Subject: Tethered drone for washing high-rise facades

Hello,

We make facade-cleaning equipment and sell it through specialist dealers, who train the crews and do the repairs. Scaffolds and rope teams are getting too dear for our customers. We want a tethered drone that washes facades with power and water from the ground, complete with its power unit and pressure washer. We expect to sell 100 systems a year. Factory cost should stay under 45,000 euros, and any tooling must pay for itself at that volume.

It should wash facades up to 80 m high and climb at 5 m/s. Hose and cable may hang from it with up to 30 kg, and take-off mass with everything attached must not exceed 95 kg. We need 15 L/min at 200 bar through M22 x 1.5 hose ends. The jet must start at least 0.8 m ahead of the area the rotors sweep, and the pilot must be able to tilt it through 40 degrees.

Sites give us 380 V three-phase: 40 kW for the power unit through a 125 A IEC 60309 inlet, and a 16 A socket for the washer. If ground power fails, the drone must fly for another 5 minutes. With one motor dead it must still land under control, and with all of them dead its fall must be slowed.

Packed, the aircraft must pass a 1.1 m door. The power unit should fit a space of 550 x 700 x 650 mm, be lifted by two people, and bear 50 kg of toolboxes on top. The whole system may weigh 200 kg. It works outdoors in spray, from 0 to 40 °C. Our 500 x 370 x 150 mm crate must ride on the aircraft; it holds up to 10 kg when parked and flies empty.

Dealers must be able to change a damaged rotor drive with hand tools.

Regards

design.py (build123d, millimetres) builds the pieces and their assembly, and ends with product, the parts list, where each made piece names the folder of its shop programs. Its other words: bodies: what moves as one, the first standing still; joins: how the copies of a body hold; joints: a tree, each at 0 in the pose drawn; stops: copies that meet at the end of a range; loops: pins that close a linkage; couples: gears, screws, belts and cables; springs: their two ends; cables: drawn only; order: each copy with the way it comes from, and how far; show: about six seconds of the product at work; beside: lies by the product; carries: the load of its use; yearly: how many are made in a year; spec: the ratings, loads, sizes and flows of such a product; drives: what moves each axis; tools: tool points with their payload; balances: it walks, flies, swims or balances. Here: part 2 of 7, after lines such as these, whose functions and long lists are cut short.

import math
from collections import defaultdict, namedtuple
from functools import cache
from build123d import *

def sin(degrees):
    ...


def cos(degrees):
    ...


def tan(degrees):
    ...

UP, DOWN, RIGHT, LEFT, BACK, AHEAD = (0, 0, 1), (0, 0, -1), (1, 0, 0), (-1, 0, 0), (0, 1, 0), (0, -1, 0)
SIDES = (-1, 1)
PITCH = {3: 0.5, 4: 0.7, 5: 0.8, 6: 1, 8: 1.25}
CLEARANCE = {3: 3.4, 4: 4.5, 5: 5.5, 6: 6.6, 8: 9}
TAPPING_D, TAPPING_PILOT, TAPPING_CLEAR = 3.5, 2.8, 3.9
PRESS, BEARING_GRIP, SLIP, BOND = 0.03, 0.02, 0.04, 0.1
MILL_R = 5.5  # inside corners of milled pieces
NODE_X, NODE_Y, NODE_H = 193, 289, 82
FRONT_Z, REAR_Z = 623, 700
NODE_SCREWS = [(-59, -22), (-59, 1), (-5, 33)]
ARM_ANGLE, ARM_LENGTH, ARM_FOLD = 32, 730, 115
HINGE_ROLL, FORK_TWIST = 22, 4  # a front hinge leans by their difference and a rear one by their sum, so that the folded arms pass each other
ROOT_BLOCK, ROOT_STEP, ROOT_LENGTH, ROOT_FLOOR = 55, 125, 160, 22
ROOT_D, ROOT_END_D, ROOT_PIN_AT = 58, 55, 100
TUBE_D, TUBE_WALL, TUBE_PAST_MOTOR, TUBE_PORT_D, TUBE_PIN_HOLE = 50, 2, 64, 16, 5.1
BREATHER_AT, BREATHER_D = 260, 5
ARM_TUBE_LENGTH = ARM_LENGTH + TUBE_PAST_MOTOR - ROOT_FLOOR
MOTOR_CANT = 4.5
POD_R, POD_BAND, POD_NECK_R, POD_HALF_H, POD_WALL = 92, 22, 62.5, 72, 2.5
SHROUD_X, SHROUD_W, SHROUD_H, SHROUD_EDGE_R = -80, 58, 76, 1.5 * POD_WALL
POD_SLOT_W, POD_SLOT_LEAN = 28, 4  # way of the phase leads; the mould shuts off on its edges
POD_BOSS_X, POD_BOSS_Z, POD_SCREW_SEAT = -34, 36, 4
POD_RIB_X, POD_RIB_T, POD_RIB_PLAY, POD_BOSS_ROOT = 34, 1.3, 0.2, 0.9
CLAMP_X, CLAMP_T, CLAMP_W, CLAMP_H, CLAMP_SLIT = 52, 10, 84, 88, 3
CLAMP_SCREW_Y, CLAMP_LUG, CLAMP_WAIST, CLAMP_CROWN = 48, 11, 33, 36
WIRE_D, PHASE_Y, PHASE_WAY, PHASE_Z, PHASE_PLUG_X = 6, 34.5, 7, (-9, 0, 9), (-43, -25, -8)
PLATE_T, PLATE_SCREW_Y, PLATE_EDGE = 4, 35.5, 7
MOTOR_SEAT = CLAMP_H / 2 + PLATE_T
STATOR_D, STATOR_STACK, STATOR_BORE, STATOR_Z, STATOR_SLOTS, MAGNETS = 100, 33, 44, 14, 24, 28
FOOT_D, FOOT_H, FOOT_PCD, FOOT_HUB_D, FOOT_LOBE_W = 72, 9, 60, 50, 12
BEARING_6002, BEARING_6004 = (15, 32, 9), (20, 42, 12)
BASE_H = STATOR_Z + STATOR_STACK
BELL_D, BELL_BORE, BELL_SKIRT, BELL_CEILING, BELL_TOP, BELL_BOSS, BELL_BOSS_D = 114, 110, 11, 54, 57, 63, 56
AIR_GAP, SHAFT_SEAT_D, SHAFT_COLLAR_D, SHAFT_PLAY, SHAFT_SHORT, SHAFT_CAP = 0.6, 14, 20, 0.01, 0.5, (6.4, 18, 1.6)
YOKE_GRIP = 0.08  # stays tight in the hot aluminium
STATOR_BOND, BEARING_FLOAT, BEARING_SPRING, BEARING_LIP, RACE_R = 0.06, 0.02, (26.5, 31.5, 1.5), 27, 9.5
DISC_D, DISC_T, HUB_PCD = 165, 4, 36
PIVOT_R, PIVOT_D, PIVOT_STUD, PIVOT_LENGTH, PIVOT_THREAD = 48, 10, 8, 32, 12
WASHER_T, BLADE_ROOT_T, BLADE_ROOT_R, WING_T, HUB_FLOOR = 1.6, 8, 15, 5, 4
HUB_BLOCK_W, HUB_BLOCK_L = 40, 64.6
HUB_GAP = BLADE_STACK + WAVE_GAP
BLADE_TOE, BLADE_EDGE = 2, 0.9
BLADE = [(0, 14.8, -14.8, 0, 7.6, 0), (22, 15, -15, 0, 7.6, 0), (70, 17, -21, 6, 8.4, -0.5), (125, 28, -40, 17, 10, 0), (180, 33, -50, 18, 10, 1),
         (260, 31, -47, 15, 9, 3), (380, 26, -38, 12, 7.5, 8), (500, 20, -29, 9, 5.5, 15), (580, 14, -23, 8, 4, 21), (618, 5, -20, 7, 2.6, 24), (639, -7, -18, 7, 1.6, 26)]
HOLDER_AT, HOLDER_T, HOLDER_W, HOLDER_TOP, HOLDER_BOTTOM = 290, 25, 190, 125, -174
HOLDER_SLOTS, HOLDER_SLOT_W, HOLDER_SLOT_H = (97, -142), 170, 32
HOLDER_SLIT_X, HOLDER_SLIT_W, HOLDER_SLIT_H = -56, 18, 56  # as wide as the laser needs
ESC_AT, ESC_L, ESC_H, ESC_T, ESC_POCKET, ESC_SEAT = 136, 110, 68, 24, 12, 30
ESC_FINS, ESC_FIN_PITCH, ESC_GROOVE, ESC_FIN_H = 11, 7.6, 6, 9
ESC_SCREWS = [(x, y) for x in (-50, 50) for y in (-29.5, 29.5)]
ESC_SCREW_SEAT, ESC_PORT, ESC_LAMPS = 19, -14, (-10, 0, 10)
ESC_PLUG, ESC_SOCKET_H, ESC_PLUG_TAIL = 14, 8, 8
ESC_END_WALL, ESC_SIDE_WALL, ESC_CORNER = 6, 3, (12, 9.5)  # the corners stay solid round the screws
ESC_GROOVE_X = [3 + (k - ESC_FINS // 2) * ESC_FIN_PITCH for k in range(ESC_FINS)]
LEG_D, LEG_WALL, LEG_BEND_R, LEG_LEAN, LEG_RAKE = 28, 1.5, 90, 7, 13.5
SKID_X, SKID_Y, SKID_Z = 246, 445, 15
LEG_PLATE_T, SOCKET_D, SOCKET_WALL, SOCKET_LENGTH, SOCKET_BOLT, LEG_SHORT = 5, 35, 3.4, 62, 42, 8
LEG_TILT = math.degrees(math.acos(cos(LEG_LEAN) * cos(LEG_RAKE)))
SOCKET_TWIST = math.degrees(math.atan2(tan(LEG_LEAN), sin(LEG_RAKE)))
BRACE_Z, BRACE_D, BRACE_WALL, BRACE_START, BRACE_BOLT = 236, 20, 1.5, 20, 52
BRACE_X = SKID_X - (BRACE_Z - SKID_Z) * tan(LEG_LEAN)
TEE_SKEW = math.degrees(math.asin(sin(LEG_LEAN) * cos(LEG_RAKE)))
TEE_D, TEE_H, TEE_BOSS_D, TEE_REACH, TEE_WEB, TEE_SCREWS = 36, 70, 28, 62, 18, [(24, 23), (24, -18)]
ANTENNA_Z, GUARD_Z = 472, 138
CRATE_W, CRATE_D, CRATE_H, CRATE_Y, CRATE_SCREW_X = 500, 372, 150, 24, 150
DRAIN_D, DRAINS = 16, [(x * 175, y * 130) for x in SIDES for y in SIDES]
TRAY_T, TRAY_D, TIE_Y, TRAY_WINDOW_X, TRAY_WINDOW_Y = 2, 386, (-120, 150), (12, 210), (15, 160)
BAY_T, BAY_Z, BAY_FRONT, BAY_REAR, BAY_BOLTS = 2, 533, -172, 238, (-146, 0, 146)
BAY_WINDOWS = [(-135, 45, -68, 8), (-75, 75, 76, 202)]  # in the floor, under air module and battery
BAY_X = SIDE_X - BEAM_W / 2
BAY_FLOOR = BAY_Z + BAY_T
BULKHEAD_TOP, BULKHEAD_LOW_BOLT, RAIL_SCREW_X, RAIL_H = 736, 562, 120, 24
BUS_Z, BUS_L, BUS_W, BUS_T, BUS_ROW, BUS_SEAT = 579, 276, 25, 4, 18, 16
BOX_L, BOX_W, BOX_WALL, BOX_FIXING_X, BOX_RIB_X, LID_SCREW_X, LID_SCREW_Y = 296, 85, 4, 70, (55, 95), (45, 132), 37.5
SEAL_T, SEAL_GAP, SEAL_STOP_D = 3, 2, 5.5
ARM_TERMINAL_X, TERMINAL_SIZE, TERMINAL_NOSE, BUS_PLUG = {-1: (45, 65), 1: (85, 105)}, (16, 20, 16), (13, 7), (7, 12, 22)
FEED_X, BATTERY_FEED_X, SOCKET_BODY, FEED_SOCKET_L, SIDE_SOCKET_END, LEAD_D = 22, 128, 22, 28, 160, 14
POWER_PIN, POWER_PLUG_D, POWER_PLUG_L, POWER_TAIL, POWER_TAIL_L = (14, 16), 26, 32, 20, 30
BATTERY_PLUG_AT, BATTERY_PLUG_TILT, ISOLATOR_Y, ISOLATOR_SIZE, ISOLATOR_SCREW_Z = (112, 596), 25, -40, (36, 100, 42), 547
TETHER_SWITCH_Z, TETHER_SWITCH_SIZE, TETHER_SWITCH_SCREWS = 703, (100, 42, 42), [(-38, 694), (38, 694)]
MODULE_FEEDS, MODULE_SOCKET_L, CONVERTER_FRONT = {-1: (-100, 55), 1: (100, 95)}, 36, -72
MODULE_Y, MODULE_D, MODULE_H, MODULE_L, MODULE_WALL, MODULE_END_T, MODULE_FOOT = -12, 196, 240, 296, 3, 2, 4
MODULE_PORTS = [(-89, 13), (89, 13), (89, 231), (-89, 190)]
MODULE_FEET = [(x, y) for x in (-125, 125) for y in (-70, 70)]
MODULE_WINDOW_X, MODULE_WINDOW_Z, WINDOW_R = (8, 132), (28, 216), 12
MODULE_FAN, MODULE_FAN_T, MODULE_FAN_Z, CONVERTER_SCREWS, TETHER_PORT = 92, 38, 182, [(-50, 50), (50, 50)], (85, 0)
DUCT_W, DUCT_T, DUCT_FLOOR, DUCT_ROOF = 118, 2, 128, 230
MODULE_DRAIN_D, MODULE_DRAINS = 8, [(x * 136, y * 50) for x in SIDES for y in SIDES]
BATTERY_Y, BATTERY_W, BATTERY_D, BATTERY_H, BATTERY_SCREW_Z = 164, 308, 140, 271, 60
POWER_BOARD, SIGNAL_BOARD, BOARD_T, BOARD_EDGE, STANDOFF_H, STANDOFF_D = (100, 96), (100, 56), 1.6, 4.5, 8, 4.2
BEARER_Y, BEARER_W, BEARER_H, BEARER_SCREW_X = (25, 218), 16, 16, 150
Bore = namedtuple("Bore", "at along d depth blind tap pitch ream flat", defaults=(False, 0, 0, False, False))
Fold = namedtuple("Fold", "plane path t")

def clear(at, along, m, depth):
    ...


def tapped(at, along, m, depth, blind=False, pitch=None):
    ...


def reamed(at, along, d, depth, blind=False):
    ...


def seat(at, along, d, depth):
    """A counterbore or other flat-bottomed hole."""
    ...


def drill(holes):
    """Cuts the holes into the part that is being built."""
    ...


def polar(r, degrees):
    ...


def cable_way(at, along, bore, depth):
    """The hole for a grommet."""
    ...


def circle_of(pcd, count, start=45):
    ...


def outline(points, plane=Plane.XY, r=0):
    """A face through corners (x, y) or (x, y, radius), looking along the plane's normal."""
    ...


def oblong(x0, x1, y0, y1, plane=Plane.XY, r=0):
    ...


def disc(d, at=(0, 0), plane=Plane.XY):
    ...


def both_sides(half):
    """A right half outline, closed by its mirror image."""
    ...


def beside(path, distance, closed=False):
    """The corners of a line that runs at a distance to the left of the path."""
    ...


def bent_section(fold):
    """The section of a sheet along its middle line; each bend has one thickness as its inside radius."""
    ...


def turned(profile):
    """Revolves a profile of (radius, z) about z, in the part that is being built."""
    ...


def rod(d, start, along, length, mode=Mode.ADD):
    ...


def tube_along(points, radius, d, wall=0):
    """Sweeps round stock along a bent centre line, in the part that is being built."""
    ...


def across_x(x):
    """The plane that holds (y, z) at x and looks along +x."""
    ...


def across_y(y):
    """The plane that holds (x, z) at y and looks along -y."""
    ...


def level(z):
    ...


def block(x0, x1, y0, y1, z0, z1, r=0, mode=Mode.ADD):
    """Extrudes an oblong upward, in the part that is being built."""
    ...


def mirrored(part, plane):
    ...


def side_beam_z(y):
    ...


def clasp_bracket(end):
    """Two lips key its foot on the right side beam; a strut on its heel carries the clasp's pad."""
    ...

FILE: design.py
def make_rear_left_bracket():
    return mirrored(clasp_bracket(1), Plane.YZ)


def make_arm_tube():
    with BuildPart() as tube:
        rod(TUBE_D, (ROOT_FLOOR, 0, 0), RIGHT, ARM_TUBE_LENGTH)
        rod(TUBE_D - 2 * TUBE_WALL, (ROOT_FLOOR, 0, 0), RIGHT, ARM_TUBE_LENGTH, Mode.SUBTRACT)
        for d, x in ((TUBE_PORT_D, ARM_LENGTH - ESC_AT + ESC_PORT), (BREATHER_D, BREATHER_AT)):
            rod(d, (x, -TUBE_D, 0), BACK, 2 * TUBE_D, Mode.SUBTRACT)
        for s in SIDES:
            across = Vector(0, s * sin(HINGE_ROLL), cos(HINGE_ROLL))
            rod(TUBE_PIN_HOLE, Vector(ROOT_PIN_AT, 0) - across * TUBE_D, across, 2 * TUBE_D, Mode.SUBTRACT)
        for place in CLAMP_PLACES:
            clamp = Plane(POD * place)
            rod(TUBE_PIN_HOLE, clamp.origin, -clamp.z_dir, TUBE_D, Mode.SUBTRACT)
    return tube.part


# ---------------------------------------------------------------- Speed controllers

CARRIER_HOLES = [*(tapped((x, s * ESC_SEAT, z), (0, -s, 0), 3, 8) for x, z in ESC_SCREWS for s in SIDES), Bore((ESC_PORT, ESC_SEAT, 0), AHEAD, TUBE_PORT_D, 2 * ESC_SEAT)]


@cache
def carrier_section():
    """A ring for the tube between two pads, as (y, z)."""
    web, edge = ESC_SEAT - 3, ESC_H / 2
    with BuildSketch(Plane.YZ) as section:
        Circle(TUBE_D / 2 + 3)
        for s in SIDES:
            add(outline([(s * y, z) for y, z in [(ESC_SEAT, -edge), (ESC_SEAT, edge), (ESC_SEAT - 8, edge), (ESC_SEAT - 8, edge - 9), (web, edge - 12), (web, 18), (22, 12),
                                                 (22, -12), (web, -18), (web, 12 - edge), (ESC_SEAT - 8, 9 - edge), (ESC_SEAT - 8, -edge)]]))
        Circle((TUBE_D + 2 * BOND) / 2, mode=Mode.SUBTRACT)
    return section.sketch.face()


def make_controller_carrier():
    section = carrier_section()
    with BuildPart() as carrier:
        extrude(section, ESC_L / 2, both=True)
        drill(CARRIER_HOLES)
    return carrier.part


ESC_HOLES = [*(seat((x, y, ESC_T), DOWN, 6.5, ESC_T - ESC_SCREW_SEAT) for x, y in ESC_SCREWS), *(clear((x, y, ESC_SCREW_SEAT), DOWN, 3, ESC_SCREW_SEAT) for x, y in ESC_SCREWS),
             *(Bore((-44, y, ESC_T), DOWN, CLEARANCE[3], ESC_T - ESC_POCKET) for y in ESC_LAMPS),
             *(Bore((ESC_L / 2, y, PHASE_Y - ESC_SEAT), LEFT, PHASE_WAY, 6) for y in PHASE_Z)]


def make_controller_housing():
    """Finned on the outside; the power board lies on the floor of the pocket."""
    end, side, corner_x, corner_y = ESC_L / 2 - ESC_END_WALL, ESC_H / 2 - ESC_SIDE_WALL, ESC_L / 2 - ESC_CORNER[0], ESC_H / 2 - ESC_CORNER[1]
    with BuildPart() as housing:
        block(-ESC_L / 2, ESC_L / 2, -ESC_H / 2, ESC_H / 2, 0, ESC_T, 4)
        block(-end, end, -corner_y, corner_y, 0, ESC_POCKET, MILL_R, Mode.SUBTRACT)
        block(-corner_x, corner_x, -side, side, 0, ESC_POCKET, MILL_R, Mode.SUBTRACT)
        with Locations([(x, 0, ESC_T) for x in ESC_GROOVE_X]):
            Box(ESC_GROOVE, ESC_H, 2 * ESC_FIN_H, mode=Mode.SUBTRACT)
        drill(ESC_HOLES)
    return housing.part


def controller_key(play):
    """The nose of a controller's plug, with one corner cut off as its key."""
    half = ESC_PLUG / 2 + play
    return outline([(ESC_PORT - half, -half), (ESC_PORT + half, -half), (ESC_PORT + half, half - 3), (ESC_PORT + half - 3, half), (ESC_PORT - half, half)], level(ESC_POCKET - BOARD_T))


def make_controller_plug():
    """Its contacts are no thicker than their leads; they click into the shell after they have passed the hinge, the tube and its port."""
    with BuildPart() as plug:
        extrude(controller_key(0), -ESC_SOCKET_H - 2)
        for pole in SIDES:
            rod(WIRE_D, (ESC_PORT, pole * (WIRE_D / 2 + 0.2), ESC_POCKET - BOARD_T - ESC_SOCKET_H), DOWN, ESC_PLUG_TAIL)
    return plug.part


def make_controller_board():
    """Three half bridges, the link capacitors, and the socket for supply and signal."""
    with BuildPart() as board:
        block(-47, 47, -23, 23, ESC_POCKET - BOARD_T, ESC_POCKET, 5)
        with Locations((22, 0, ESC_POCKET - BOARD_T - 1.2)), GridLocations(14, 28, 3, 2):
            Box(10, 12, 2.4)
        for y in (-17, 17):
            rod(9, (-42, y, ESC_POCKET - BOARD_T - 4.3), RIGHT, 32)
        extrude(controller_key(1.5), -ESC_SOCKET_H)
        extrude(controller_key(0.1), -ESC_SOCKET_H, mode=Mode.SUBTRACT)
    return board.part


def make_status_window():
    with BuildPart() as window:
        block(-48, -40, -19, 19, ESC_T, ESC_T + 1.5, 3)
        for y in ESC_LAMPS:
            rod(5, (-44, y, ESC_T + 1.5), UP, 0.8)
    return window.part


# ---------------------------------------------------------------- Motor pods: z along the rotor shafts, x outward

TUBE_WAY = (cos(MOTOR_CANT), 0, -sin(MOTOR_CANT))
POD, CLAMP_PLACES = Pos(ARM_LENGTH, 0, 0) * Rot(Y=-MOTOR_CANT), [Rot(Y=turn) * Pos(-CLAMP_X, 0, 0) for turn in (0, 180)]
CLAMP_BORE_Z = CLAMP_X * tan(MOTOR_CANT)
CLAMP_HOLES = [*(tapped((0, y * PLATE_SCREW_Y, s * CLAMP_H / 2), (0, 0, -s), 5, 10, blind=True) for y in SIDES for s in SIDES),
               clear((0, CLAMP_SCREW_Y, CLAMP_BORE_Z + CLAMP_LUG), DOWN, 5, CLAMP_LUG), tapped((0, CLAMP_SCREW_Y, CLAMP_BORE_Z), DOWN, 5, CLAMP_LUG),
               tapped((0, 0, -CLAMP_WAIST), UP, 5, CLAMP_WAIST + CLAMP_BORE_Z - TUBE_D / 2 + 0.5)]
PHASE_HOLES = [Bore((CLAMP_T / 2, s * PHASE_Y, CLAMP_BORE_Z + z), LEFT, PHASE_WAY, CLAMP_T) for s in SIDES for z in PHASE_Z]


def make_motor_clamp():
    """A slit collar on the arm tube; its bore is slanted by the motors' cant, and a screw through its waist pins it in a hole of the tube."""
    half, high, tip = CLAMP_W / 2, CLAMP_H / 2, CLAMP_SCREW_Y + 6
    lug = [(half, CLAMP_BORE_Z - CLAMP_LUG, 1.6), (tip, CLAMP_BORE_Z - CLAMP_LUG), (tip, CLAMP_BORE_Z + CLAMP_LUG), (half, CLAMP_BORE_Z + CLAMP_LUG, 1.6)]
    waist = [(-27, -high), (-20, -CLAMP_WAIST, 6), (20, -CLAMP_WAIST, 6), (27, -high)]
    crown = [(27, high), (22, CLAMP_CROWN, 6), (-22, CLAMP_CROWN, 6), (-27, high)]
    with BuildPart() as clamp:
        extrude(outline([(-half, -high), *waist, (half, -high), *lug, (half, high), *crown, (-half, high)], Plane.YZ), CLAMP_T / 2, both=True)
        extrude(disc(TUBE_D, plane=Plane((0, 0, CLAMP_BORE_Z), z_dir=TUBE_WAY)), CLAMP_T, both=True, mode=Mode.SUBTRACT)
        extrude(oblong(0, tip, CLAMP_BORE_Z - CLAMP_SLIT / 2, CLAMP_BORE_Z + CLAMP_SLIT / 2, Plane.YZ), CLAMP_T, both=True, mode=Mode.SUBTRACT)
        drill(CLAMP_HOLES + PHASE_HOLES)
    return clamp.part


PLATE_SCREWS = [(x * CLAMP_X, y * PLATE_SCREW_Y) for x in SIDES for y in SIDES]


def make_motor_plate():
    with BuildPart() as plate:
        block(-CLAMP_X - PLATE_EDGE, CLAMP_X + PLATE_EDGE, -PLATE_SCREW_Y - PLATE_EDGE, PLATE_SCREW_Y + PLATE_EDGE, -PLATE_T, 0, PLATE_EDGE)
        rod(BEARING_LIP, (0, 0, 0), DOWN, PLATE_T, Mode.SUBTRACT)
        for s in SIDES:
            block(s * 36, s * 51, -22, 22, -PLATE_T, 0, 7, Mode.SUBTRACT)
            block(3, 30, s * 29, s * 60, -PLATE_T, 0, 4, Mode.SUBTRACT)  # way of the phase leads
        drill(clear((x, y, 0), DOWN, 5, PLATE_T) for x, y in PLATE_SCREWS + circle_of(FOOT_PCD, 4))
    return plate.part


def phase_key(play):
    """The nose of the phase plug, with one corner cut off as its key."""
    y, z = 4 + play, max(PHASE_Z) + 4 + play
    return outline([(PHASE_Y - y, -z), (PHASE_Y + y, -z), (PHASE_Y + y, z - 3), (PHASE_Y + y - 3, z), (PHASE_Y - y, z)], across_x(PHASE_PLUG_X[1]))


def make_phase_socket():
    """Its saddle lies on the arm tube; the controller's contacts click in after they have passed the clamp."""
    start, end = PHASE_PLUG_X[:2]
    with BuildPart() as socket:
        extrude(oblong(TUBE_D / 2 - 3, PHASE_Y + 6, -15, 15, across_x(start), 2), end - start)
        rod(TUBE_D + BOND, (start, 0, 0), RIGHT, end - start, Mode.SUBTRACT)
        extrude(phase_key(0.1), -10, mode=Mode.SUBTRACT)
    return socket.part


def make_phase_plug():
    start, end = PHASE_PLUG_X[1:]
    with BuildPart() as plug:
        extrude(oblong(PHASE_Y - 6, PHASE_Y + 6, -15, 15, across_x(start), 2), end - start)
        extrude(phase_key(0), -9.5)
    return plug.part


POD_ARM = Plane(Rot(Y=MOTOR_CANT))
SHROUD_END = Plane((POD_ARM.location * Pos(SHROUD_X, 0, 0)).position, z_dir=POD_ARM.x_dir * cos(1.5) - POD_ARM.y_dir * sin(1.5))


def pod_neck_r(wall):
    return POD_NECK_R - wall * math.hypot(1, (POD_R - POD_NECK_R) / (POD_HALF_H - POD_BAND))


def pod_shroud(wall):
    """Its faces have 1.5 degrees of draft; the edge of its end wall is rounded, inside with half the wall."""
    half, wide, lean, end = SHROUD_H / 2 - wall, SHROUD_W - wall, SHROUD_W * tan(1.5), SHROUD_END.offset(wall)
    with BuildPart() as shroud:
        extrude(POD_ARM * outline([(0, -half), (wide, lean - half, 9 - wall), (wide, half - lean, 9 - wall), (0, half)], across_x(SHROUD_X - 5)), 50)
        split(bisect_by=end)
        fillet(shroud.faces().sort_by(Axis.X)[0].edges().filter_by(lambda edge: edge.center().Y > 1), SHROUD_EDGE_R - wall)
    return shroud.part


def pod_body(wall):
    """The half of the pod on +y, or with a wall the room inside it."""
    neck = pod_neck_r(wall)
    shoulder = POD_BAND - (POD_NECK_R - neck - wall) * (POD_HALF_H - POD_BAND) / (POD_R - POD_NECK_R)
    with BuildPart() as body:
        revolve(outline([(0, -POD_HALF_H), (neck, -POD_HALF_H), (POD_R - wall, -shoulder, 12 - wall), (POD_R - wall, shoulder, 12 - wall), (neck, POD_HALF_H), (0, POD_HALF_H)], Plane.XZ), Axis.Z, 180)
        split(bisect_by=SHROUD_END.offset(wall))
        add(pod_shroud(wall))
    return body.part


def pod_window(length):
    """The way of the arm tube and the phase leads through the shroud's end wall."""
    plane, reach, half = Plane(POD_ARM.location * across_x(SHROUD_X + 7).location), PHASE_Y + 7, POD_SLOT_W / 2
    mouth = half + reach * tan(POD_SLOT_LEAN)
    with BuildPart() as window:
        extrude(disc(TUBE_D, plane=plane), -length)
        extrude(outline([(0, -mouth), (reach, -half, 4), (reach, half, 4), (0, mouth)], plane), -length)
    return window.part


def pod_boss(z, d_at_parting, start=0):
    """A cone that widens outward with 1 degree of draft."""
    return Solid.make_cone(d_at_parting / 2, d_at_parting / 2 + POD_R * tan(1), POD_R, Plane((POD_BOSS_X, start, z), z_dir=BACK))


def pod_rib(side):
    """Its notch takes the edge of a motor plate, which keeps the shell clear of the bell."""
    edge, under = PLATE_SCREW_Y + PLATE_EDGE + POD_RIB_PLAY, CLAMP_H / 2 - POD_RIB_PLAY
    with BuildPart() as rib:
        extrude(oblong(POD_RIB_X - POD_RIB_T / 2, POD_RIB_X + POD_RIB_T / 2, side * (under - 8), side * MOTOR_SEAT, across_y(edge - 4)), 40, BACK, taper=-0.6)
        extrude(outline([(0, side * (under - edge * tan(1))), (edge, side * under), (edge, side * 60), (0, side * 60)], Plane.YZ), POD_R, mode=Mode.SUBTRACT)
    return rib.part


@cache
def pod_features(screw_side):
    """The outer body, the room with its openings, and the screw holes of a pod shell."""
    outer = pod_body(0)
    with BuildPart() as hollow:
        add([pod_body(POD_WALL), pod_window(12)])
        add([pod_boss(s * POD_BOSS_Z, 11) for s in SIDES], mode=Mode.SUBTRACT)
        fillet(hollow.edges(Select.NEW).filter_by(lambda edge: edge.bounding_box().min.Y > SHROUD_W), POD_BOSS_ROOT)
        add([pod_rib(s) for s in SIDES], mode=Mode.SUBTRACT)
    floor, shank = (POD_SCREW_SEAT, TAPPING_CLEAR) if screw_side else (13, TAPPING_PILOT)
    holes = [pod_boss(s * POD_BOSS_Z, 7.4, floor).fuse(Solid.make_cone(shank / 2 - floor * tan(0.6), shank / 2, floor, Plane((POD_BOSS_X, 0, s * POD_BOSS_Z), z_dir=BACK))) for s in SIDES]
    return outer, hollow.part, holes


def pod_shell(screw_side):
    outer, hollow, holes = pod_features(screw_side)
    with BuildPart() as shell:
        add(outer)
        add([hollow, *holes], mode=Mode.SUBTRACT)
    return shell.part


def make_pod_shell_a():
    return pod_shell(True)


def make_pod_shell_b():
    return mirrored(pod_shell(False), Plane.XZ)


# ---------------------------------------------------------------- Motors and hubs: z from the motor's mounting face

def motor_base_profile():
    """The foot bearing is pressed in and trapped by the motor plate; the other slides in its seat, on a wave spring. The stator is bonded, so that it squeezes neither."""
    (_, outside, width), column = BEARING_6002, (STATOR_BORE - STATOR_BOND) / 2
    race, floating, shoulder, floor = (outside - BEARING_GRIP) / 2, (outside + BEARING_FLOAT) / 2, BEARING_LIP / 2, BASE_H - width - BEARING_SPRING[2]
    return [(race + 0.4, 0), (FOOT_D / 2, 0), (FOOT_D / 2, FOOT_H), (column + 2.5, FOOT_H), (column + 2.5, STATOR_Z), (column, STATOR_Z), (column, BASE_H - 1), (column - 0.5, BASE_H),
            (floating + 0.4, BASE_H), (floating, BASE_H - 0.4), (floating, floor), (shoulder, floor), (shoulder, width), (race, width), (race, 0.4)]


MOTOR_BASE_HOLES = [tapped((x, y, 0), UP, 5, FOOT_H) for x, y in circle_of(FOOT_PCD, 4)]


def make_motor_base():
    """Its foot is cut back to a lobe round each screw."""
    with BuildSketch() as foot:
        Circle(FOOT_HUB_D / 2)
        with PolarLocations(0, 2, 45, 180):
            Rectangle(FOOT_D + 2, FOOT_LOBE_W)
        fillet(foot.vertices().filter_by(lambda corner: math.hypot(corner.X, corner.Y) < FOOT_PCD / 2), MILL_R)
    with BuildPart() as base:
        turned(motor_base_profile())
        extrude(foot.sketch, BASE_H, mode=Mode.INTERSECT)
        drill(MOTOR_BASE_HOLES)
    return base.part


def make_stator():
    """Laminated core with a coil on each tooth."""
    with BuildPart() as stator:
        turned([(STATOR_BORE / 2, STATOR_Z), (34, STATOR_Z), (34, BASE_H), (STATOR_BORE / 2, BASE_H)])
        with Locations((0, 0, STATOR_Z + STATOR_STACK / 2)):
            with PolarLocations(40, STATOR_SLOTS):
                Box(13, 8, STATOR_STACK + 8)
            with PolarLocations(STATOR_D / 2 - 2, STATOR_SLOTS):
                Box(3.5, 10, STATOR_STACK)
    return stator.part


def make_motor_bearing_outer():
    _, outside, width = BEARING_6002
    with BuildPart() as ring:
        turned([(RACE_R + 1, 0), (outside / 2, 0), (outside / 2, width), (RACE_R + 1, width), *raceway(0.05)[::-1]])
    return ring.part


def make_motor_bearing_inner():
    """With the row of balls, which holds the outer ring."""
    bore, _, width = BEARING_6002
    with BuildPart() as ring:
        turned([(bore / 2, 0), (RACE_R + 0.7, 0), *raceway(-0.05), (RACE_R + 0.7, width), (bore / 2, width)])
    return ring.part


def raceway(play):
    width, r = BEARING_6002[2], RACE_R + 0.85 + 3 * play
    return [(r, 2.5 - play), (RACE_R + 4 + play, 2.5 - play), (RACE_R + 4 + play, width - 2.5 + play), (r, width - 2.5 + play)]


def make_magnet_ring():
    """Steel yoke with its magnets; it is shrunk into the warmed bell with retaining compound."""
    yoke, skin, low, high = BELL_BORE / 2 - 2, (BELL_BORE + YOKE_GRIP) / 2, STATOR_Z - 1, BASE_H + 1
    with BuildPart() as ring:
        turned([(yoke, low), (skin, low), (skin, high), (yoke, high)])
        with Locations((0, 0, (low + high) / 2)), PolarLocations(STATOR_D / 2 + AIR_GAP + 1.4, MAGNETS):
            Box(2.8, 9, STATOR_STACK)
    return ring.part


BELL = [(BELL_BORE / 2 + 0.4, BELL_SKIRT), (BELL_D / 2, BELL_SKIRT), (BELL_D / 2, BELL_TOP - 1), (BELL_D / 2 - 1, BELL_TOP), (BELL_BOSS_D / 2, BELL_TOP), (BELL_BOSS_D / 2, BELL_BOSS),
        (SHAFT_SEAT_D / 2, BELL_BOSS), (SHAFT_SEAT_D / 2, BELL_CEILING + 0.5), (SHAFT_SEAT_D / 2 + 0.5, BELL_CEILING), (BELL_BORE / 2 - 1.5, BELL_CEILING),
        (BELL_BORE / 2 - 1.5, BASE_H + 1), (BELL_BORE / 2, BASE_H + 1), (BELL_BORE / 2, BELL_SKIRT + 0.4)]
BELL_HOLES = [*(tapped((x, y, BELL_BOSS), DOWN, 5, BELL_BOSS - BELL_CEILING) for x, y in circle_of(HUB_PCD, 4)), *(Bore((x, y, BELL_TOP), DOWN, 16, BELL_TOP - BELL_CEILING) for x, y in circle_of(82, 6, 0))]


def make_motor_bell():
    with BuildPart() as bell:
        turned(BELL)
        drill(BELL_HOLES)
    return bell.part


SHAFT_TOP = BELL_BOSS + DISC_T - SHAFT_SHORT
SHAFT_HOLES = [tapped((0, 0, SHAFT_TOP), DOWN, 6, 14, blind=True), tapped((0, 0, SHAFT_SHORT), UP, 6, 14, blind=True)]

def motor_shaft_profile():
    journal, press, pilot, top = (BEARING_6002[0] - SHAFT_PLAY) / 2, (SHAFT_SEAT_D + PRESS) / 2, (SHAFT_SEAT_D - SLIP) / 2, SHAFT_TOP
    return [(0, SHAFT_SHORT), (journal - 0.5, SHAFT_SHORT), (journal, SHAFT_SHORT + 0.5), (journal, BASE_H), (SHAFT_COLLAR_D / 2, BASE_H),
            (SHAFT_COLLAR_D / 2, BELL_CEILING), (press, BELL_CEILING), (press, BELL_BOSS - 0.5), (pilot, BELL_BOSS), (pilot, top - 0.5), (pilot - 0.5, top), (0, top)]


def make_motor_shaft():
    """It slides into its bearings. One screw draws hub and bell onto the collar, the other both inner rings and their spacer."""
    with BuildPart() as shaft:
        turned(motor_shaft_profile())
        drill(SHAFT_HOLES)
    return shaft.part


DISC_HOLES = [reamed((0, 0, DISC_T), DOWN, SHAFT_SEAT_D, DISC_T), *(reamed((0, s * PIVOT_R, DISC_T), DOWN, PIVOT_D - PRESS, DISC_T) for s in SIDES)]


def make_hub_disc():
    with BuildPart() as plate:
        extrude(disc(DISC_D), DISC_T)
        drill([*DISC_HOLES, *(clear((x, y, DISC_T), DOWN, 5, DISC_T) for x, y in circle_of(HUB_PCD, 4))])
    return plate.part


PIVOT_SHOULDER = DISC_T + HUB_GAP
PIVOT = [(0, -3), (7.5, -3), (8, -2.5), (8, 0), (PIVOT_D / 2, 0), (PIVOT_D / 2, PIVOT_SHOULDER - 0.3), (PIVOT_D / 2 - 0.3, PIVOT_SHOULDER), (PIVOT_STUD / 2, PIVOT_SHOULDER),
         (PIVOT_STUD / 2, PIVOT_LENGTH - 1), (PIVOT_STUD / 2 - 1, PIVOT_LENGTH), (0, PIVOT_LENGTH)]


def make_blade_pivot():
    """Shoulder bolt: its nut, tightened to 6 N m and no more, draws the wing onto the shoulder, so that only the wave washer presses on the blade, which swings into line by itself."""
    with BuildPart() as pivot:
        turned(PIVOT)
    return pivot.part


BLADE_CLAMP_HOLES = [clear((0, 0, HUB_FLOOR), DOWN, 6, HUB_FLOOR), *(clear((x, y, HUB_FLOOR), DOWN, 5, HUB_FLOOR) for x, y in circle_of(HUB_PCD, 4)), *(Bore((0, s * PIVOT_R, HUB_GAP + WING_T), DOWN, PIVOT_STUD + 0.1, WING_T) for s in SIDES)]


def make_blade_clamp():
    """The block stops the folded blades, and the wings carry the ends of the pivots."""
    wide, long, tip = HUB_BLOCK_W / 2, HUB_BLOCK_L / 2, PIVOT_R + 13
    with BuildPart() as clamp:
        block(-wide, wide, -long, long, 0, HUB_GAP, 1)
        extrude(outline(both_sides([(13, -tip, 11), (wide, -long), (wide, long), (13, tip, 11)]), level(HUB_GAP)), WING_T)
        block(2 - wide, wide - 2, 5 - long, long - 5, HUB_FLOOR, HUB_GAP + WING_T, MILL_R, Mode.SUBTRACT)
        drill(BLADE_CLAMP_HOLES)
    return clamp.part


def blade_lines(station):
    """Points (y, z) of the middle line of a blade section from the trailing edge, each with the half thickness there."""
    x, lead, trail, pitch, thick, rise = station
    neck, out = max(0, 1 - x / BLADE[2][0]), []
    for f in (0, 0.1, 0.25, 0.45, 0.65, 0.8, 0.92, 1):
        y, edge = trail + f * (lead - trail), BLADE_EDGE + neck * (thick - 3)
        full = math.sin(math.pi * f ** (1.6 - 0.6 * neck)) ** 0.8 if 0 < f < 1 else 0
        out.append((y, rise + y * tan(pitch) + (1 - neck) * 0.1 * (lead - trail) * f * (1 - f), (edge + (thick - edge) * full) / 2))
    return out


def blade_section(station):
    top, under = ([Vector(station[0], y, z + s * half) for y, z, half in blade_lines(station)] for s in (1, -1))
    return Wire([Edge.make_spline(top), Edge.make_line(top[-1], under[-1]), Edge.make_spline(under[::-1]), Edge.make_line(under[0], top[0])])


@cache
def make_blade_ccw():
    """Twisted and cambered, and bent up toward the tip; it lifts toward +z."""
    half = BLADE_ROOT_T / 2
    with BuildPart() as blade:
        add(Solid.make_loft([blade_section(station) for station in BLADE], ruled=True))
        turned([(0, -half), (BLADE_ROOT_R - 0.1, -half), (BLADE_ROOT_R, 0), (BLADE_ROOT_R - 0.1, half), (0, half)])
        drill([Bore((0, 0, half), DOWN, PIVOT_D + 0.05, BLADE_ROOT_T)])
    return blade.part


def make_blade_cw():
    return mirrored(make_blade_ccw(), Plane.XZ)


def make_blade_holder():
    """Foam board that slips sideways over the tube and both pairs of folded blades."""
    half, grip = HOLDER_W / 2, TUBE_D / 2
    windows = [[(-74, -42), (-12, -42), (-74, -104)], [(74, -42), (12, -42), (74, -104)], [(0, -54), (62, -116), (-62, -116)]]
    with BuildPart() as holder:
        block(-half, half, HOLDER_BOTTOM, HOLDER_TOP, 0, HOLDER_T, 22)
        extrude(disc(TUBE_D), HOLDER_T, mode=Mode.SUBTRACT)
        extrude(outline([(0, 1 - grip), (half - 20, 1 - grip), (half, -grip - 8), (half, grip + 8), (half - 20, grip - 1), (0, grip - 1)]), HOLDER_T, mode=Mode.SUBTRACT)
        for z in HOLDER_SLOTS:
            block(-HOLDER_SLOT_W / 2, HOLDER_SLOT_W / 2, z - HOLDER_SLOT_H / 2, z + HOLDER_SLOT_H / 2, 0, HOLDER_T, 10, Mode.SUBTRACT)
            block(0, half, z - 2, z + 2, 0, HOLDER_T, mode=Mode.SUBTRACT)
        extrude(stadium(HOLDER_SLIT_H, HOLDER_SLIT_W, Plane((HOLDER_SLIT_X, 0, 0), x_dir=BACK, z_dir=UP)), HOLDER_T, mode=Mode.SUBTRACT)
        for window in windows:
            extrude(outline(window, r=6), HOLDER_T, mode=Mode.SUBTRACT)
    return holder.part


# ---------------------------------------------------------------- Landing gear: a hoop lies in its own xy plane, with the skid along x

def leg_run(z):
    """How far up a leg the height z lies, from the corner of the skid."""
    return (z - SKID_Z) / cos(LEG_TILT)


def leg_point(end, run):
    return end * (SKID_Y - run * sin(LEG_RAKE)), run * cos(LEG_RAKE), 0


LEG_TOP = {end: leg_run(z - NODE_H / 2 - LEG_PLATE_T) for end, z in ((-1, FRONT_Z), (1, REAR_Z))}
HOOP = [leg_point(-1, LEG_TOP[-1] - LEG_SHORT), leg_point(-1, 0), leg_point(1, 0), leg_point(1, LEG_TOP[1] - LEG_SHORT)]
HOOP_HOLES = [clear((*leg_point(end, LEG_TOP[end] - SOCKET_BOLT)[:2], LEG_D / 2), DOWN, 5, LEG_D) for end in SIDES]


def make_leg_hoop():
    with BuildPart() as hoop:
        tube_along(HOOP, LEG_BEND_R, LEG_D, LEG_WALL)
        drill(HOOP_HOLES)
    return hoop.part


def make_foot_guard():
    """Tape round the bend of a skid."""
    with BuildPart() as guard:
        tube_along([leg_point(-1, leg_run(GUARD_Z)), leg_point(-1, 0), (120 - SKID_Y, 0, 0)], LEG_BEND_R, LEG_D + 2, 1)
    return guard.part


SOCKET_HOLES = [clear((*polar(SOCKET_D / 2, 90 + s * SOCKET_TWIST), -SOCKET_BOLT), (*polar(-1, 90 + s * SOCKET_TWIST), 0), 5, SOCKET_D) for s in SIDES]


def make_leg_socket():
    """Mitred to the slant of the leg, with a bolt hole for either hand."""
    with BuildPart() as socket:
        turned([(SOCKET_D / 2 - SOCKET_WALL, -SOCKET_LENGTH), (SOCKET_D / 2, -SOCKET_LENGTH), (SOCKET_D / 2, 10), (SOCKET_D / 2 - SOCKET_WALL, 10)])
        split(bisect_by=Plane((0, 0, 0), z_dir=(-sin(LEG_TILT), 0, cos(LEG_TILT))), keep=Keep.BOTTOM)
        drill(SOCKET_HOLES)
    return socket.part


def make_leg_plate():
    with BuildPart() as plate:
        extrude(outline([(-69, -31), (-36, -44), (-6, -44), (9, -25), (9, 20), (5, 43), (-14, 43), (-69, 11)], r=8), LEG_PLATE_T / 2, both=True)
        drill(clear((x, y, LEG_PLATE_T / 2), DOWN, 6, LEG_PLATE_T) for x, y in NODE_SCREWS)
    return plate.part


BRACE_L = 2 * (BRACE_X - BRACE_START)
BRACE_HOLES = [clear((s * (BRACE_X - BRACE_BOLT), BRACE_D / 2, 0), AHEAD, 4, BRACE_D) for s in SIDES]


def make_cross_brace():
    with BuildPart() as brace:
        rod(BRACE_D, (-BRACE_L / 2, 0, 0), RIGHT, BRACE_L)
        rod(BRACE_D - 2 * BRACE_WALL, (-BRACE_L / 2, 0, 0), RIGHT, BRACE_L, Mode.SUBTRACT)
        drill(BRACE_HOLES)
    return brace.part


TEE_WAY = Vector(cos(TEE_SKEW), 0, sin(TEE_SKEW))


def make_brace_tee():
    """Slit along its web, so that two bolts draw it shut on the leg."""
    with BuildPart() as tee:
        Cylinder(TEE_D / 2, TEE_H)
        rod(TEE_BOSS_D, (0, 0, 0), TEE_WAY, TEE_REACH)
        extrude(outline([(10, -TEE_H / 2), (24, 3 - TEE_H / 2, 8), (36, -12, 12), (50, -3), (50, 15), (36, 20, 12), (26, TEE_H / 2, 8), (10, TEE_H / 2)], Plane.XZ), TEE_WEB / 2, both=True)
        Cylinder(LEG_D / 2 + 0.02, TEE_H, mode=Mode.SUBTRACT)
        rod(BRACE_D + 0.3, TEE_WAY * BRACE_START, TEE_WAY, TEE_REACH, Mode.SUBTRACT)
        block(0, TEE_REACH + 5, -0.75, 0.75, -TEE_H, TEE_H, mode=Mode.SUBTRACT)
        rod(CLEARANCE[4], TEE_WAY * BRACE_BOLT - Vector(0, TEE_BOSS_D), BACK, 2 * TEE_BOSS_D, Mode.SUBTRACT)
        for x, z in TEE_SCREWS:
            drill([clear((x, -TEE_WEB / 2, z), BACK, 4, TEE_WEB), *(seat((x, s * TEE_WEB / 2, z), (0, s, 0), 11, 10) for s in SIDES)])
    return tee.part


def make_link_antenna():
    """Radio antenna with its clip for the leg."""
    with BuildPart() as antenna:
        Cylinder(LEG_D / 2 + 3, 60)
        extrude(outline([(-8, -34), (-34, -34, 6), (-32, 30, 8), (-8, 38)], Plane.XZ), 15, both=True)
        Cylinder(LEG_D / 2, 80, mode=Mode.SUBTRACT)
    return antenna.part


def make_ground_sensor():
    """Downward stereo camera with its clip for the brace."""
    with BuildPart() as sensor:
        rod(BRACE_D + 8, (-14, 0, 0), RIGHT, 28)
        block(-28, 28, -22, 16, -30, -11, 6)
        rod(BRACE_D, (-30, 0, 0), RIGHT, 60, Mode.SUBTRACT)
        drill(seat((s * 17, -3, -30), UP, 12, 1.5) for s in SIDES)
    return sensor.part


RADAR_CLIPS, CLIP_TOP = (-72, 84), 15
REAR_RADAR_HOLES = [tapped((x + 3.5, 0, CLIP_TOP), DOWN, 4, CLIP_TOP - BRACE_D / 2 + 0.5) for x in RADAR_CLIPS]


def make_rear_radar():
    """Rotating radar on two clips."""
    with BuildPart() as radar:
        rod(100, (-66, 0, -76), RIGHT, 146)
        fillet(radar.edges().filter_by(GeomType.CIRCLE), 6)
        rod(76, (80, 0, -76), RIGHT, 32)
        for x in RADAR_CLIPS:
            extrude(outline([(-15, CLIP_TOP, 12), (15, CLIP_TOP, 12), (24, -100, 12), (-24, -100, 12)], across_x(x)), 7)
        rod(BRACE_D, (-80, 0, 0), RIGHT, 200, Mode.SUBTRACT)
        drill(REAR_RADAR_HOLES)
    return radar.part


CRATE_TRAY = Fold(Plane.YZ, [(-TRAY_D / 2, -22), (-TRAY_D / 2, TRAY_T / 2), (TRAY_D / 2, TRAY_T / 2), (TRAY_D / 2, -22)], TRAY_T)
TIE_X = (SKID_X - LEG_D / 2, SKID_X + LEG_D / 2 + 1)


def make_crate_tray():
    flat = TRAY_D / 2 - 1.5 * TRAY_T
    with BuildPart() as tray:
        extrude(bent_section(CRATE_TRAY), TIE_X[0] - 4, both=True)
        block(-TIE_X[1], TIE_X[1], -flat, flat, 0, TRAY_T)
        for s in SIDES:
            for y in TIE_Y:
                block(s * (TIE_X[0] - 3), s * TIE_X[0], y - CRATE_Y - 4, y - CRATE_Y + 4, 0, TRAY_T, 1, Mode.SUBTRACT)
            for y in SIDES:
                block(*(s * x for x in TRAY_WINDOW_X), *(y * edge for edge in TRAY_WINDOW_Y), 0, TRAY_T, 20, Mode.SUBTRACT)
        drill(clear((s * CRATE_SCREW_X, 0, TRAY_T), DOWN, 5, TRAY_T) for s in SIDES)
    return tray.part


def make_cable_tie():
    low, high, x0, x1 = -LEG_D / 2, LEG_D / 2 + TRAY_T, TIE_X[0] - SKID_X, TIE_X[1] - SKID_X
    with BuildPart() as tie:
        extrude(outline([(x0 - 1, low - 1, 15), (x1 + 1, low - 1, 15), (x1 + 1, high + 1, 1), (x0 - 1, high + 1, 1)], Plane.XZ), 2.5, both=True)
        extrude(outline([(x0, low, 14), (x1, low, 14), (x1, high), (x0, high)], Plane.XZ), 2.5, both=True, mode=Mode.SUBTRACT)
        block(x1, x1 + 7, -4, 4, 6, 13)
        block(x1 + 7, x1 + 32, -2.5, 2.5, 9, 10)
    return tie.part


def make_crate():
    """Ribbed stacking crate."""
    x, y, wall = CRATE_W / 2, CRATE_D / 2, 2.5
    with BuildPart() as crate:
        block(26 - x, x - 26, 16 - y, y - 16, 0, 4, 10)
        block(12 - x, x - 12, 12 - y, y - 12, 3, CRATE_H, 12)
        for z, out in ((4, 6), (34, 6), (CRATE_H - 24, 0), (CRATE_H - wall, 0)):
            block(out - x, x - out, out - y, y - out, z, z + wall, 18)
        for s in SIDES:
            for rib in (139, x - 24):
                block(s * rib - wall / 2, s * rib + wall / 2, 6 - y, y - 6, 4, CRATE_H)
            for rib in (70, y - 24):
                block(6 - x, x - 6, s * rib - wall / 2, s * rib + wall / 2, 4, CRATE_H)
        block(12 + wall - x, x - 12 - wall, 12 + wall - y, y - 12 - wall, 5.5, CRATE_H, 10, Mode.SUBTRACT)
        block(29 - x, x - 29, 19 - y, y - 19, wall, 6, 8, Mode.SUBTRACT)
        drill([*(clear((s * CRATE_SCREW_X, 0, 0), UP, 5, wall) for s in SIDES), *(Bore((x, y, 0), UP, DRAIN_D, wall) for x, y in DRAINS)])
    return crate.part


# ---------------------------------------------------------------- Battery bay and air module

BAY_TRAY = Fold(Plane.XZ, [(s * (BAY_X - BAY_T / 2), z) for s, z in ((-1, 730), (-1, BAY_Z + BAY_T / 2), (1, BAY_Z + BAY_T / 2), (1, 730))], BAY_T)
BEARER_SCREWS = [(s * BEARER_SCREW_X, y) for s in SIDES for y in BEARER_Y]


def make_bay_tray():
    """Hangs between the side beams; its tongue shields the bus box and its plugs from below."""
    side = [(BAY_FRONT, BAY_Z), (BAY_REAR, BAY_Z), (BAY_REAR, 600), (200, 640), (170, side_beam_z(170) + 16, 8), (BAY_FRONT, side_beam_z(BAY_FRONT) + 16, 8)]
    with BuildPart() as tray:
        extrude(bent_section(BAY_TRAY), BAY_REAR, both=True)
        extrude(outline(side, Plane.YZ), BAY_X, both=True, mode=Mode.INTERSECT)
        extrude(outline(both_sides([(100, -296, 10), (122, BAY_FRONT)]), level(BAY_Z)), BAY_T)
        for y0, y1, top in ((-110, -20, 612), (10, 128, 632)):
            extrude(oblong(y0, y1, 560, top, Plane.YZ, 12), BAY_X, both=True, mode=Mode.SUBTRACT)
        for window in BAY_WINDOWS:
            block(*window, BAY_Z, BAY_FLOOR, WINDOW_R, Mode.SUBTRACT)
        bolts = [*((y, side_beam_z(y)) for y in BAY_BOLTS), (BAY_BOLTS[0], BULKHEAD_LOW_BOLT), (BATTERY_Y, BAY_FLOOR + BATTERY_SCREW_Z)]
        drill(clear((BAY_X, y, z), LEFT, 5, 2 * BAY_X) for y, z in bolts)
        drill(clear((x, y, BAY_Z), UP, 5, BAY_T) for x, y in [*((x, MODULE_Y + y) for x, y in MODULE_FEET), *BEARER_SCREWS])
        drill(clear((BAY_X, ISOLATOR_Y + hole.at[1], hole.at[2]), LEFT, 5, BAY_T) for hole in ISOLATOR_HOLES)
        rod(44, (TETHER_PORT[0], MODULE_Y + TETHER_PORT[1], BAY_Z), UP, BAY_T, Mode.SUBTRACT)
    return tray.part


BULKHEAD = Fold(Plane.XY, [(s * (BAY_X - 1.5 * BAY_T), y) for s, y in ((-1, -130), (-1, BAY_FRONT + BAY_T / 2), (1, BAY_FRONT + BAY_T / 2), (1, -130))], BAY_T)
RAIL_Z = BULKHEAD_TOP - RAIL_H / 2
FEEDS = {pole: (-pole * FEED_X, pole * BUS_ROW) for pole in SIDES}


def make_bulkhead():
    with BuildPart() as wall:
        extrude(Pos(0, 0, BAY_FLOOR + 4) * bent_section(BULKHEAD), BULKHEAD_TOP - BAY_FLOOR - 4)
        drill(clear((BAY_X, BAY_BOLTS[0], z), LEFT, 5, 2 * BAY_X) for z in (side_beam_z(BAY_BOLTS[0]), BULKHEAD_LOW_BOLT))
        for s in SIDES:
            drill([clear((s * RAIL_SCREW_X, BAY_FRONT, RAIL_Z), BACK, 5, BAY_T), Bore((s * BOX_FIXING_X, BAY_FRONT, BUS_Z), BACK, TAPPING_CLEAR, BAY_T)])
        drill(Bore((x, BAY_FRONT, BUS_Z + z), BACK, POWER_PLUG_D, BAY_T) for x, z in FEEDS.values())
        drill(clear((x, BAY_FRONT, z), BACK, 5, BAY_T) for x, z in TETHER_SWITCH_SCREWS)
    return wall.part


# The bus box lies on its back: y is up and z ahead; the plus bar is the upper one.
BUS_TOP = BUS_SEAT + BUS_T
BOX_RIM = BUS_TOP + TERMINAL_SIZE[2]
LID_TOP = BOX_RIM + SEAL_GAP + BOX_WALL
# Each bar has a terminal for each speed controller, and one for each of the two feeds of the avionics.
AVIONICS_X = {pole: {"A": pole * FEED_X, "B": 0} for pole in SIDES}
TERMINAL_X = {pole: [*AVIONICS_X[pole].values(), *(s * x for s in SIDES for pair in ARM_TERMINAL_X.values() for x in pair)] for pole in SIDES}
LID_SCREWS = [(s * x, k * LID_SCREW_Y) for s in SIDES for x in LID_SCREW_X for k in SIDES]


def bar_holes(pole):
    return [*(clear((x, pole * BUS_ROW, 0), UP, 5, BUS_T) for x in TERMINAL_X[pole]), *(clear((x, y, 0), UP, 8, BUS_T) for x, y in (FEEDS[pole], (pole * BATTERY_FEED_X, -BUS_ROW)))]


BAR_END = max(TERMINAL_X[1]) + 8


def make_bus_bar():
    """The minus bar."""
    with BuildPart() as bar:
        block(-BUS_L / 2, BAR_END, -BUS_ROW - BUS_W / 2, BUS_W / 2 - BUS_ROW, 0, BUS_T, 3)
        drill(bar_holes(-1))
    return bar.part


def make_plus_bar():
    """Its tail reaches down to the battery's socket."""
    low, high, tail = BUS_ROW - BUS_W / 2, BUS_ROW + BUS_W / 2, 2 * BATTERY_FEED_X - BUS_L / 2
    with BuildPart() as bar:
        extrude(outline([(-BAR_END, low), (tail, low), (tail, -high), (BUS_L / 2, -high), (BUS_L / 2, high), (-BAR_END, high)], r=3), BUS_T)
        drill(bar_holes(1))
    return bar.part


def box_outline(z, inset=0):
    return oblong(inset - BOX_L / 2, BOX_L / 2 - inset, inset - BOX_W / 2, BOX_W / 2 - inset, level(z), 6 - inset)


def make_bus_box():
    """Keeps water and fingers off the bars; the four power sockets are sealed into it."""
    inside = BOX_W / 2 - BOX_WALL
    with BuildPart() as box:
        extrude(box_outline(0), BOX_RIM)
        extrude(box_outline(BOX_WALL, BOX_WALL), BOX_RIM, mode=Mode.SUBTRACT)
        for s in SIDES:
            for x in BOX_RIB_X:
                block(s * x - 1.5, s * x + 1.5, -inside, inside, BOX_WALL, BUS_SEAT)
            rod(10, (s * BOX_FIXING_X, 0, 0), UP, BUS_SEAT)
            drill([seat((s * BOX_FIXING_X, 0, 0), UP, TAPPING_PILOT, 13), Bore((s * BOX_L / 2, -BUS_ROW, BUS_SEAT), (-s, 0, 0), SOCKET_BODY + 2 * BOND, BOX_WALL + 1)])
        for x, y in FEEDS.values():
            rod(SOCKET_BODY + 6, (x, y, 0), UP, 10)
            drill([Bore((x, y, 0), UP, SOCKET_BODY + 2 * BOND, 10)])
        for x, y in LID_SCREWS:
            rod(9.6, (x, y, 0), UP, BOX_RIM)
            drill([seat((x, y, BOX_RIM), DOWN, TAPPING_PILOT, 13)])
    return box.part


def terminal_holes(z, d, depth):
    return [Bore((x, pole * BUS_ROW, z), UP, d, depth) for pole in SIDES for x in TERMINAL_X[pole]]


def make_bus_seal():
    """Closed-cell foam; the lid squeezes it by a third onto the rim and round each socket."""
    with BuildPart() as seal:
        extrude(box_outline(0), SEAL_T)
        drill([*terminal_holes(0, TERMINAL_NOSE[0] + 0.2, SEAL_T), *(Bore((x, y, 0), UP, SEAL_STOP_D + 0.2, SEAL_T) for x, y in LID_SCREWS)])
    return seal.part


def make_bus_lid():
    with BuildPart() as lid:
        extrude(box_outline(LID_TOP), -BOX_WALL)
        for x, y in LID_SCREWS:
            rod(SEAL_STOP_D, (x, y, BOX_RIM), UP, SEAL_GAP)
            drill([Bore((x, y, LID_TOP), DOWN, TAPPING_CLEAR - 0.2, LID_TOP - BOX_RIM)])
        drill(terminal_holes(BOX_RIM, TERMINAL_NOSE[0] + 0.6, LID_TOP - BOX_RIM))
    return lid.part


TERMINAL_HOLES, TERMINAL_H = [tapped((0, 0, 0), UP, 5, 8)], TERMINAL_SIZE[2] + TERMINAL_NOSE[1]


def make_bus_terminal():
    """A socket that a screw from behind holds on a bus bar; on the plus bar its body holds a fuse."""
    wide, long, high = TERMINAL_SIZE
    with BuildPart() as socket:
        block(-wide / 2, wide / 2, -long / 2, long / 2, 0, high, 2)
        rod(TERMINAL_NOSE[0], (0, 0, high), UP, TERMINAL_NOSE[1])
        drill([*TERMINAL_HOLES, seat((0, 0, TERMINAL_H), DOWN, BUS_PLUG[0], 13)])
    return socket.part


def make_bus_plug():
    """Thin enough to pass the hinge beside the other three leads, so that an arm comes off with its harness."""
    pin, body, long = BUS_PLUG
    with BuildPart() as plug:
        turned([(0, -12), (pin / 2 - 1, -12), (pin / 2, -11), (pin / 2, 0), (body / 2, 0), (body / 2, long - 6), (4, long), (0, long)])
    return plug.part


def pin_bore(at, along):
    return seat(at, along, POWER_PIN[0], POWER_PIN[1] + 1)


FEED_SOCKET_HOLES, SIDE_SOCKET_HOLES = [tapped((0, 0, 0), DOWN, 8, 10)], [tapped((BATTERY_FEED_X, 0, 0), DOWN, 8, SOCKET_BODY / 2)]


def make_feed_socket():
    with BuildPart() as socket:
        rod(SOCKET_BODY, (0, 0, 0), DOWN, FEED_SOCKET_L)
        drill([*FEED_SOCKET_HOLES, pin_bore((0, 0, -FEED_SOCKET_L), UP)])
    return socket.part


def make_side_socket():
    """Its flat lies under the end of a bar."""
    start = BATTERY_FEED_X - 10
    with BuildPart() as socket:
        rod(SOCKET_BODY, (start, 0, 0), RIGHT, SIDE_SOCKET_END - start)
        block(start, BUS_L / 2 + 0.5, -SOCKET_BODY, SOCKET_BODY, 0, SOCKET_BODY, mode=Mode.SUBTRACT)
        drill([*SIDE_SOCKET_HOLES, pin_bore((SIDE_SOCKET_END, 0, 0), LEFT)])
    return socket.part


def make_module_socket():
    """Screwed into the converter through the wall of the case."""
    r = SOCKET_BODY / 2
    with BuildPart() as socket:
        turned([(0, -14), (5, -14), (6, -13), (6, 0), (r, 0), (r, MODULE_SOCKET_L), (0, MODULE_SOCKET_L)])
        drill([pin_bore((0, 0, MODULE_SOCKET_L), DOWN)])
    return socket.part


def make_power_plug():
    """Its lead leaves along x."""
    (pin, reach), r = POWER_PIN, POWER_PLUG_D / 2
    with BuildPart() as plug:
        turned([(0, -reach), (pin / 2 - 1, -reach), (pin / 2, 1 - reach), (pin / 2, 0), (r, 0), (r, POWER_PLUG_L, 2), (0, POWER_PLUG_L)])
        rod(LEAD_D + 5, (0, 0, POWER_TAIL), RIGHT, POWER_TAIL_L)
    return plug.part


ISOLATOR_HOLES = [tapped((0, s * 38, ISOLATOR_SCREW_Z), RIGHT, 5, 10) for s in SIDES]


def make_battery_switch():
    """Potted, with fins in the rotors' wash; its button switches the aircraft on and off, and the tether switch with it."""
    wide, long, high = ISOLATOR_SIZE
    low = BAY_FLOOR + 3
    with BuildPart() as switch:
        block(0, wide, -long / 2, long / 2, low, low + high, 3)
        with Locations((wide, 12, low + high / 2)), GridLocations(0, 8, 1, 8):
            Box(12, 5, high, mode=Mode.SUBTRACT)
        rod(16, (wide, -34, low + high / 2), RIGHT, 2)
        drill(ISOLATOR_HOLES)
    return switch.part


TETHER_SWITCH_HOLES = [tapped((x, 0, z), BACK, 5, 10) for x, z in TETHER_SWITCH_SCREWS]


def make_tether_switch():
    """Potted, and cooled by the bulkhead; it lies in the converter's plus lead, and conducts only while the battery switch is on."""
    long, deep, high = TETHER_SWITCH_SIZE
    with BuildPart() as switch:
        block(-long / 2, long / 2, 0, deep, TETHER_SWITCH_Z - high / 2, TETHER_SWITCH_Z + high / 2, 3)
        with Locations((0, deep / 2, TETHER_SWITCH_Z + high / 2)), GridLocations(8, 0, 10, 1):
            Box(5, deep, 12, mode=Mode.SUBTRACT)
        drill(TETHER_SWITCH_HOLES)
    return switch.part


RAIL_HOLES = [tapped((s * RAIL_SCREW_X, 0, 0), AHEAD, 5, 10) for s in SIDES]


def make_connector_rail():
    """Carries the signal sockets of the battery and the air module."""
    with BuildPart() as rail:
        extrude(oblong(-156, 156, -RAIL_H / 2, RAIL_H / 2, Plane.XZ, 5), 18)
        for x in (-140, -50, 30, 140):
            block(x - 12, x + 12, -16, -2, RAIL_H / 2 - 2, RAIL_H / 2 + 3, 2)
        drill(RAIL_HOLES)
    return rail.part


def module_outline():
    half = MODULE_D / 2
    return [(-half, MODULE_FOOT, 6), (half, MODULE_FOOT, 6), (half, MODULE_H, 6), (36 - half, MODULE_H, 10), (-half, MODULE_H - 36, 10)]


@cache
def module_section():
    """A hollow section with two feet and four screw ports, as (y, z)."""
    corners = module_outline()
    with BuildSketch(Plane.YZ) as section:
        add(outline(corners))
        add(outline([(*p, c[2] - MODULE_WALL) for p, c in zip(beside(corners, MODULE_WALL, closed=True), corners)]), mode=Mode.SUBTRACT)
        for y in {y for _, y in MODULE_FEET}:
            add(oblong(y - 6, y + 6, 0, MODULE_FOOT + 1))
        for y, z in MODULE_PORTS:
            add(oblong(y - 6.5, y + 6.5, z - 6.5, z + 6.5, r=3))
            add(disc(4 - PITCH[4], (y, z)), mode=Mode.SUBTRACT)
    return section.sketch.face()


MODULE_FLOOR = MODULE_FOOT + MODULE_WALL
SOCKET_SCREWS = [(TETHER_PORT[0] + s * 17, TETHER_PORT[1]) for s in SIDES]
MODULE_WAYS = [cable_way((x, -MODULE_D / 2, z), BACK, SOCKET_BODY, MODULE_WALL) for x, z in MODULE_FEEDS.values()]
MODULE_HOLES = [*(tapped((s * MODULE_L / 2, y, z), (-s, 0, 0), 4, 12) for y, z in MODULE_PORTS for s in SIDES), *(tapped((x, y, 0), UP, 5, MODULE_FLOOR) for x, y in MODULE_FEET),
                Bore((*TETHER_PORT, MODULE_FOOT), UP, 22, MODULE_WALL), *(tapped((x, y, MODULE_FOOT), UP, 3, MODULE_WALL) for x, y in SOCKET_SCREWS), *MODULE_WAYS,
                *(Bore((x, y, MODULE_FOOT), UP, MODULE_DRAIN_D, MODULE_WALL) for x, y in MODULE_DRAINS)]


def make_module_case():
    """The wall that the battery covers has two windows; all that lies behind them is potted."""
    section = module_section()
    with BuildPart() as case:
        extrude(section, MODULE_L / 2, both=True)
        for s in SIDES:
            extrude(oblong(*(s * x for x in MODULE_WINDOW_X), *MODULE_WINDOW_Z, across_y(MODULE_D / 2), WINDOW_R), MODULE_WALL, mode=Mode.SUBTRACT)
        drill(MODULE_HOLES)
    return case.part


def fan_screws(size):
    return [(s * (size / 2 - 4.5), s * (size / 2 - 4.5)) for s in SIDES]


def make_module_end():
    with BuildPart() as end:
        extrude(outline(module_outline(), Plane.YZ), MODULE_END_T / 2, both=True)
        for k in range(-4, 5):
            reach = math.sqrt((MODULE_FAN / 2 - 2) ** 2 - (9 * k) ** 2)
            extrude(oblong(-reach, reach, MODULE_FAN_Z + 9 * k - 3.5, MODULE_FAN_Z + 9 * k + 3.5, Plane.YZ, 3.4), MODULE_END_T, both=True, mode=Mode.SUBTRACT)
        fan = [(y, MODULE_FAN_Z + z) for y, z in fan_screws(MODULE_FAN)]
        drill(clear((-MODULE_END_T / 2, y, z), RIGHT, 4, MODULE_END_T) for y, z in MODULE_PORTS + CONVERTER_SCREWS + fan)
        drill(Bore((-MODULE_END_T / 2, s * (DUCT_W / 2 - 5), DUCT_FLOOR + 2), RIGHT, 6, MODULE_END_T) for s in SIDES)  # drains of the tunnel
    return end.part


CONVERTER_HOLES = [*(tapped((s * MODULE_L / 2, y, z), (-s, 0, 0), 4, 12) for y, z in CONVERTER_SCREWS for s in SIDES),
                   *(tapped((x, CONVERTER_FRONT, z), BACK, 12, 16, pitch=1.75) for x, z in MODULE_FEEDS.values())]
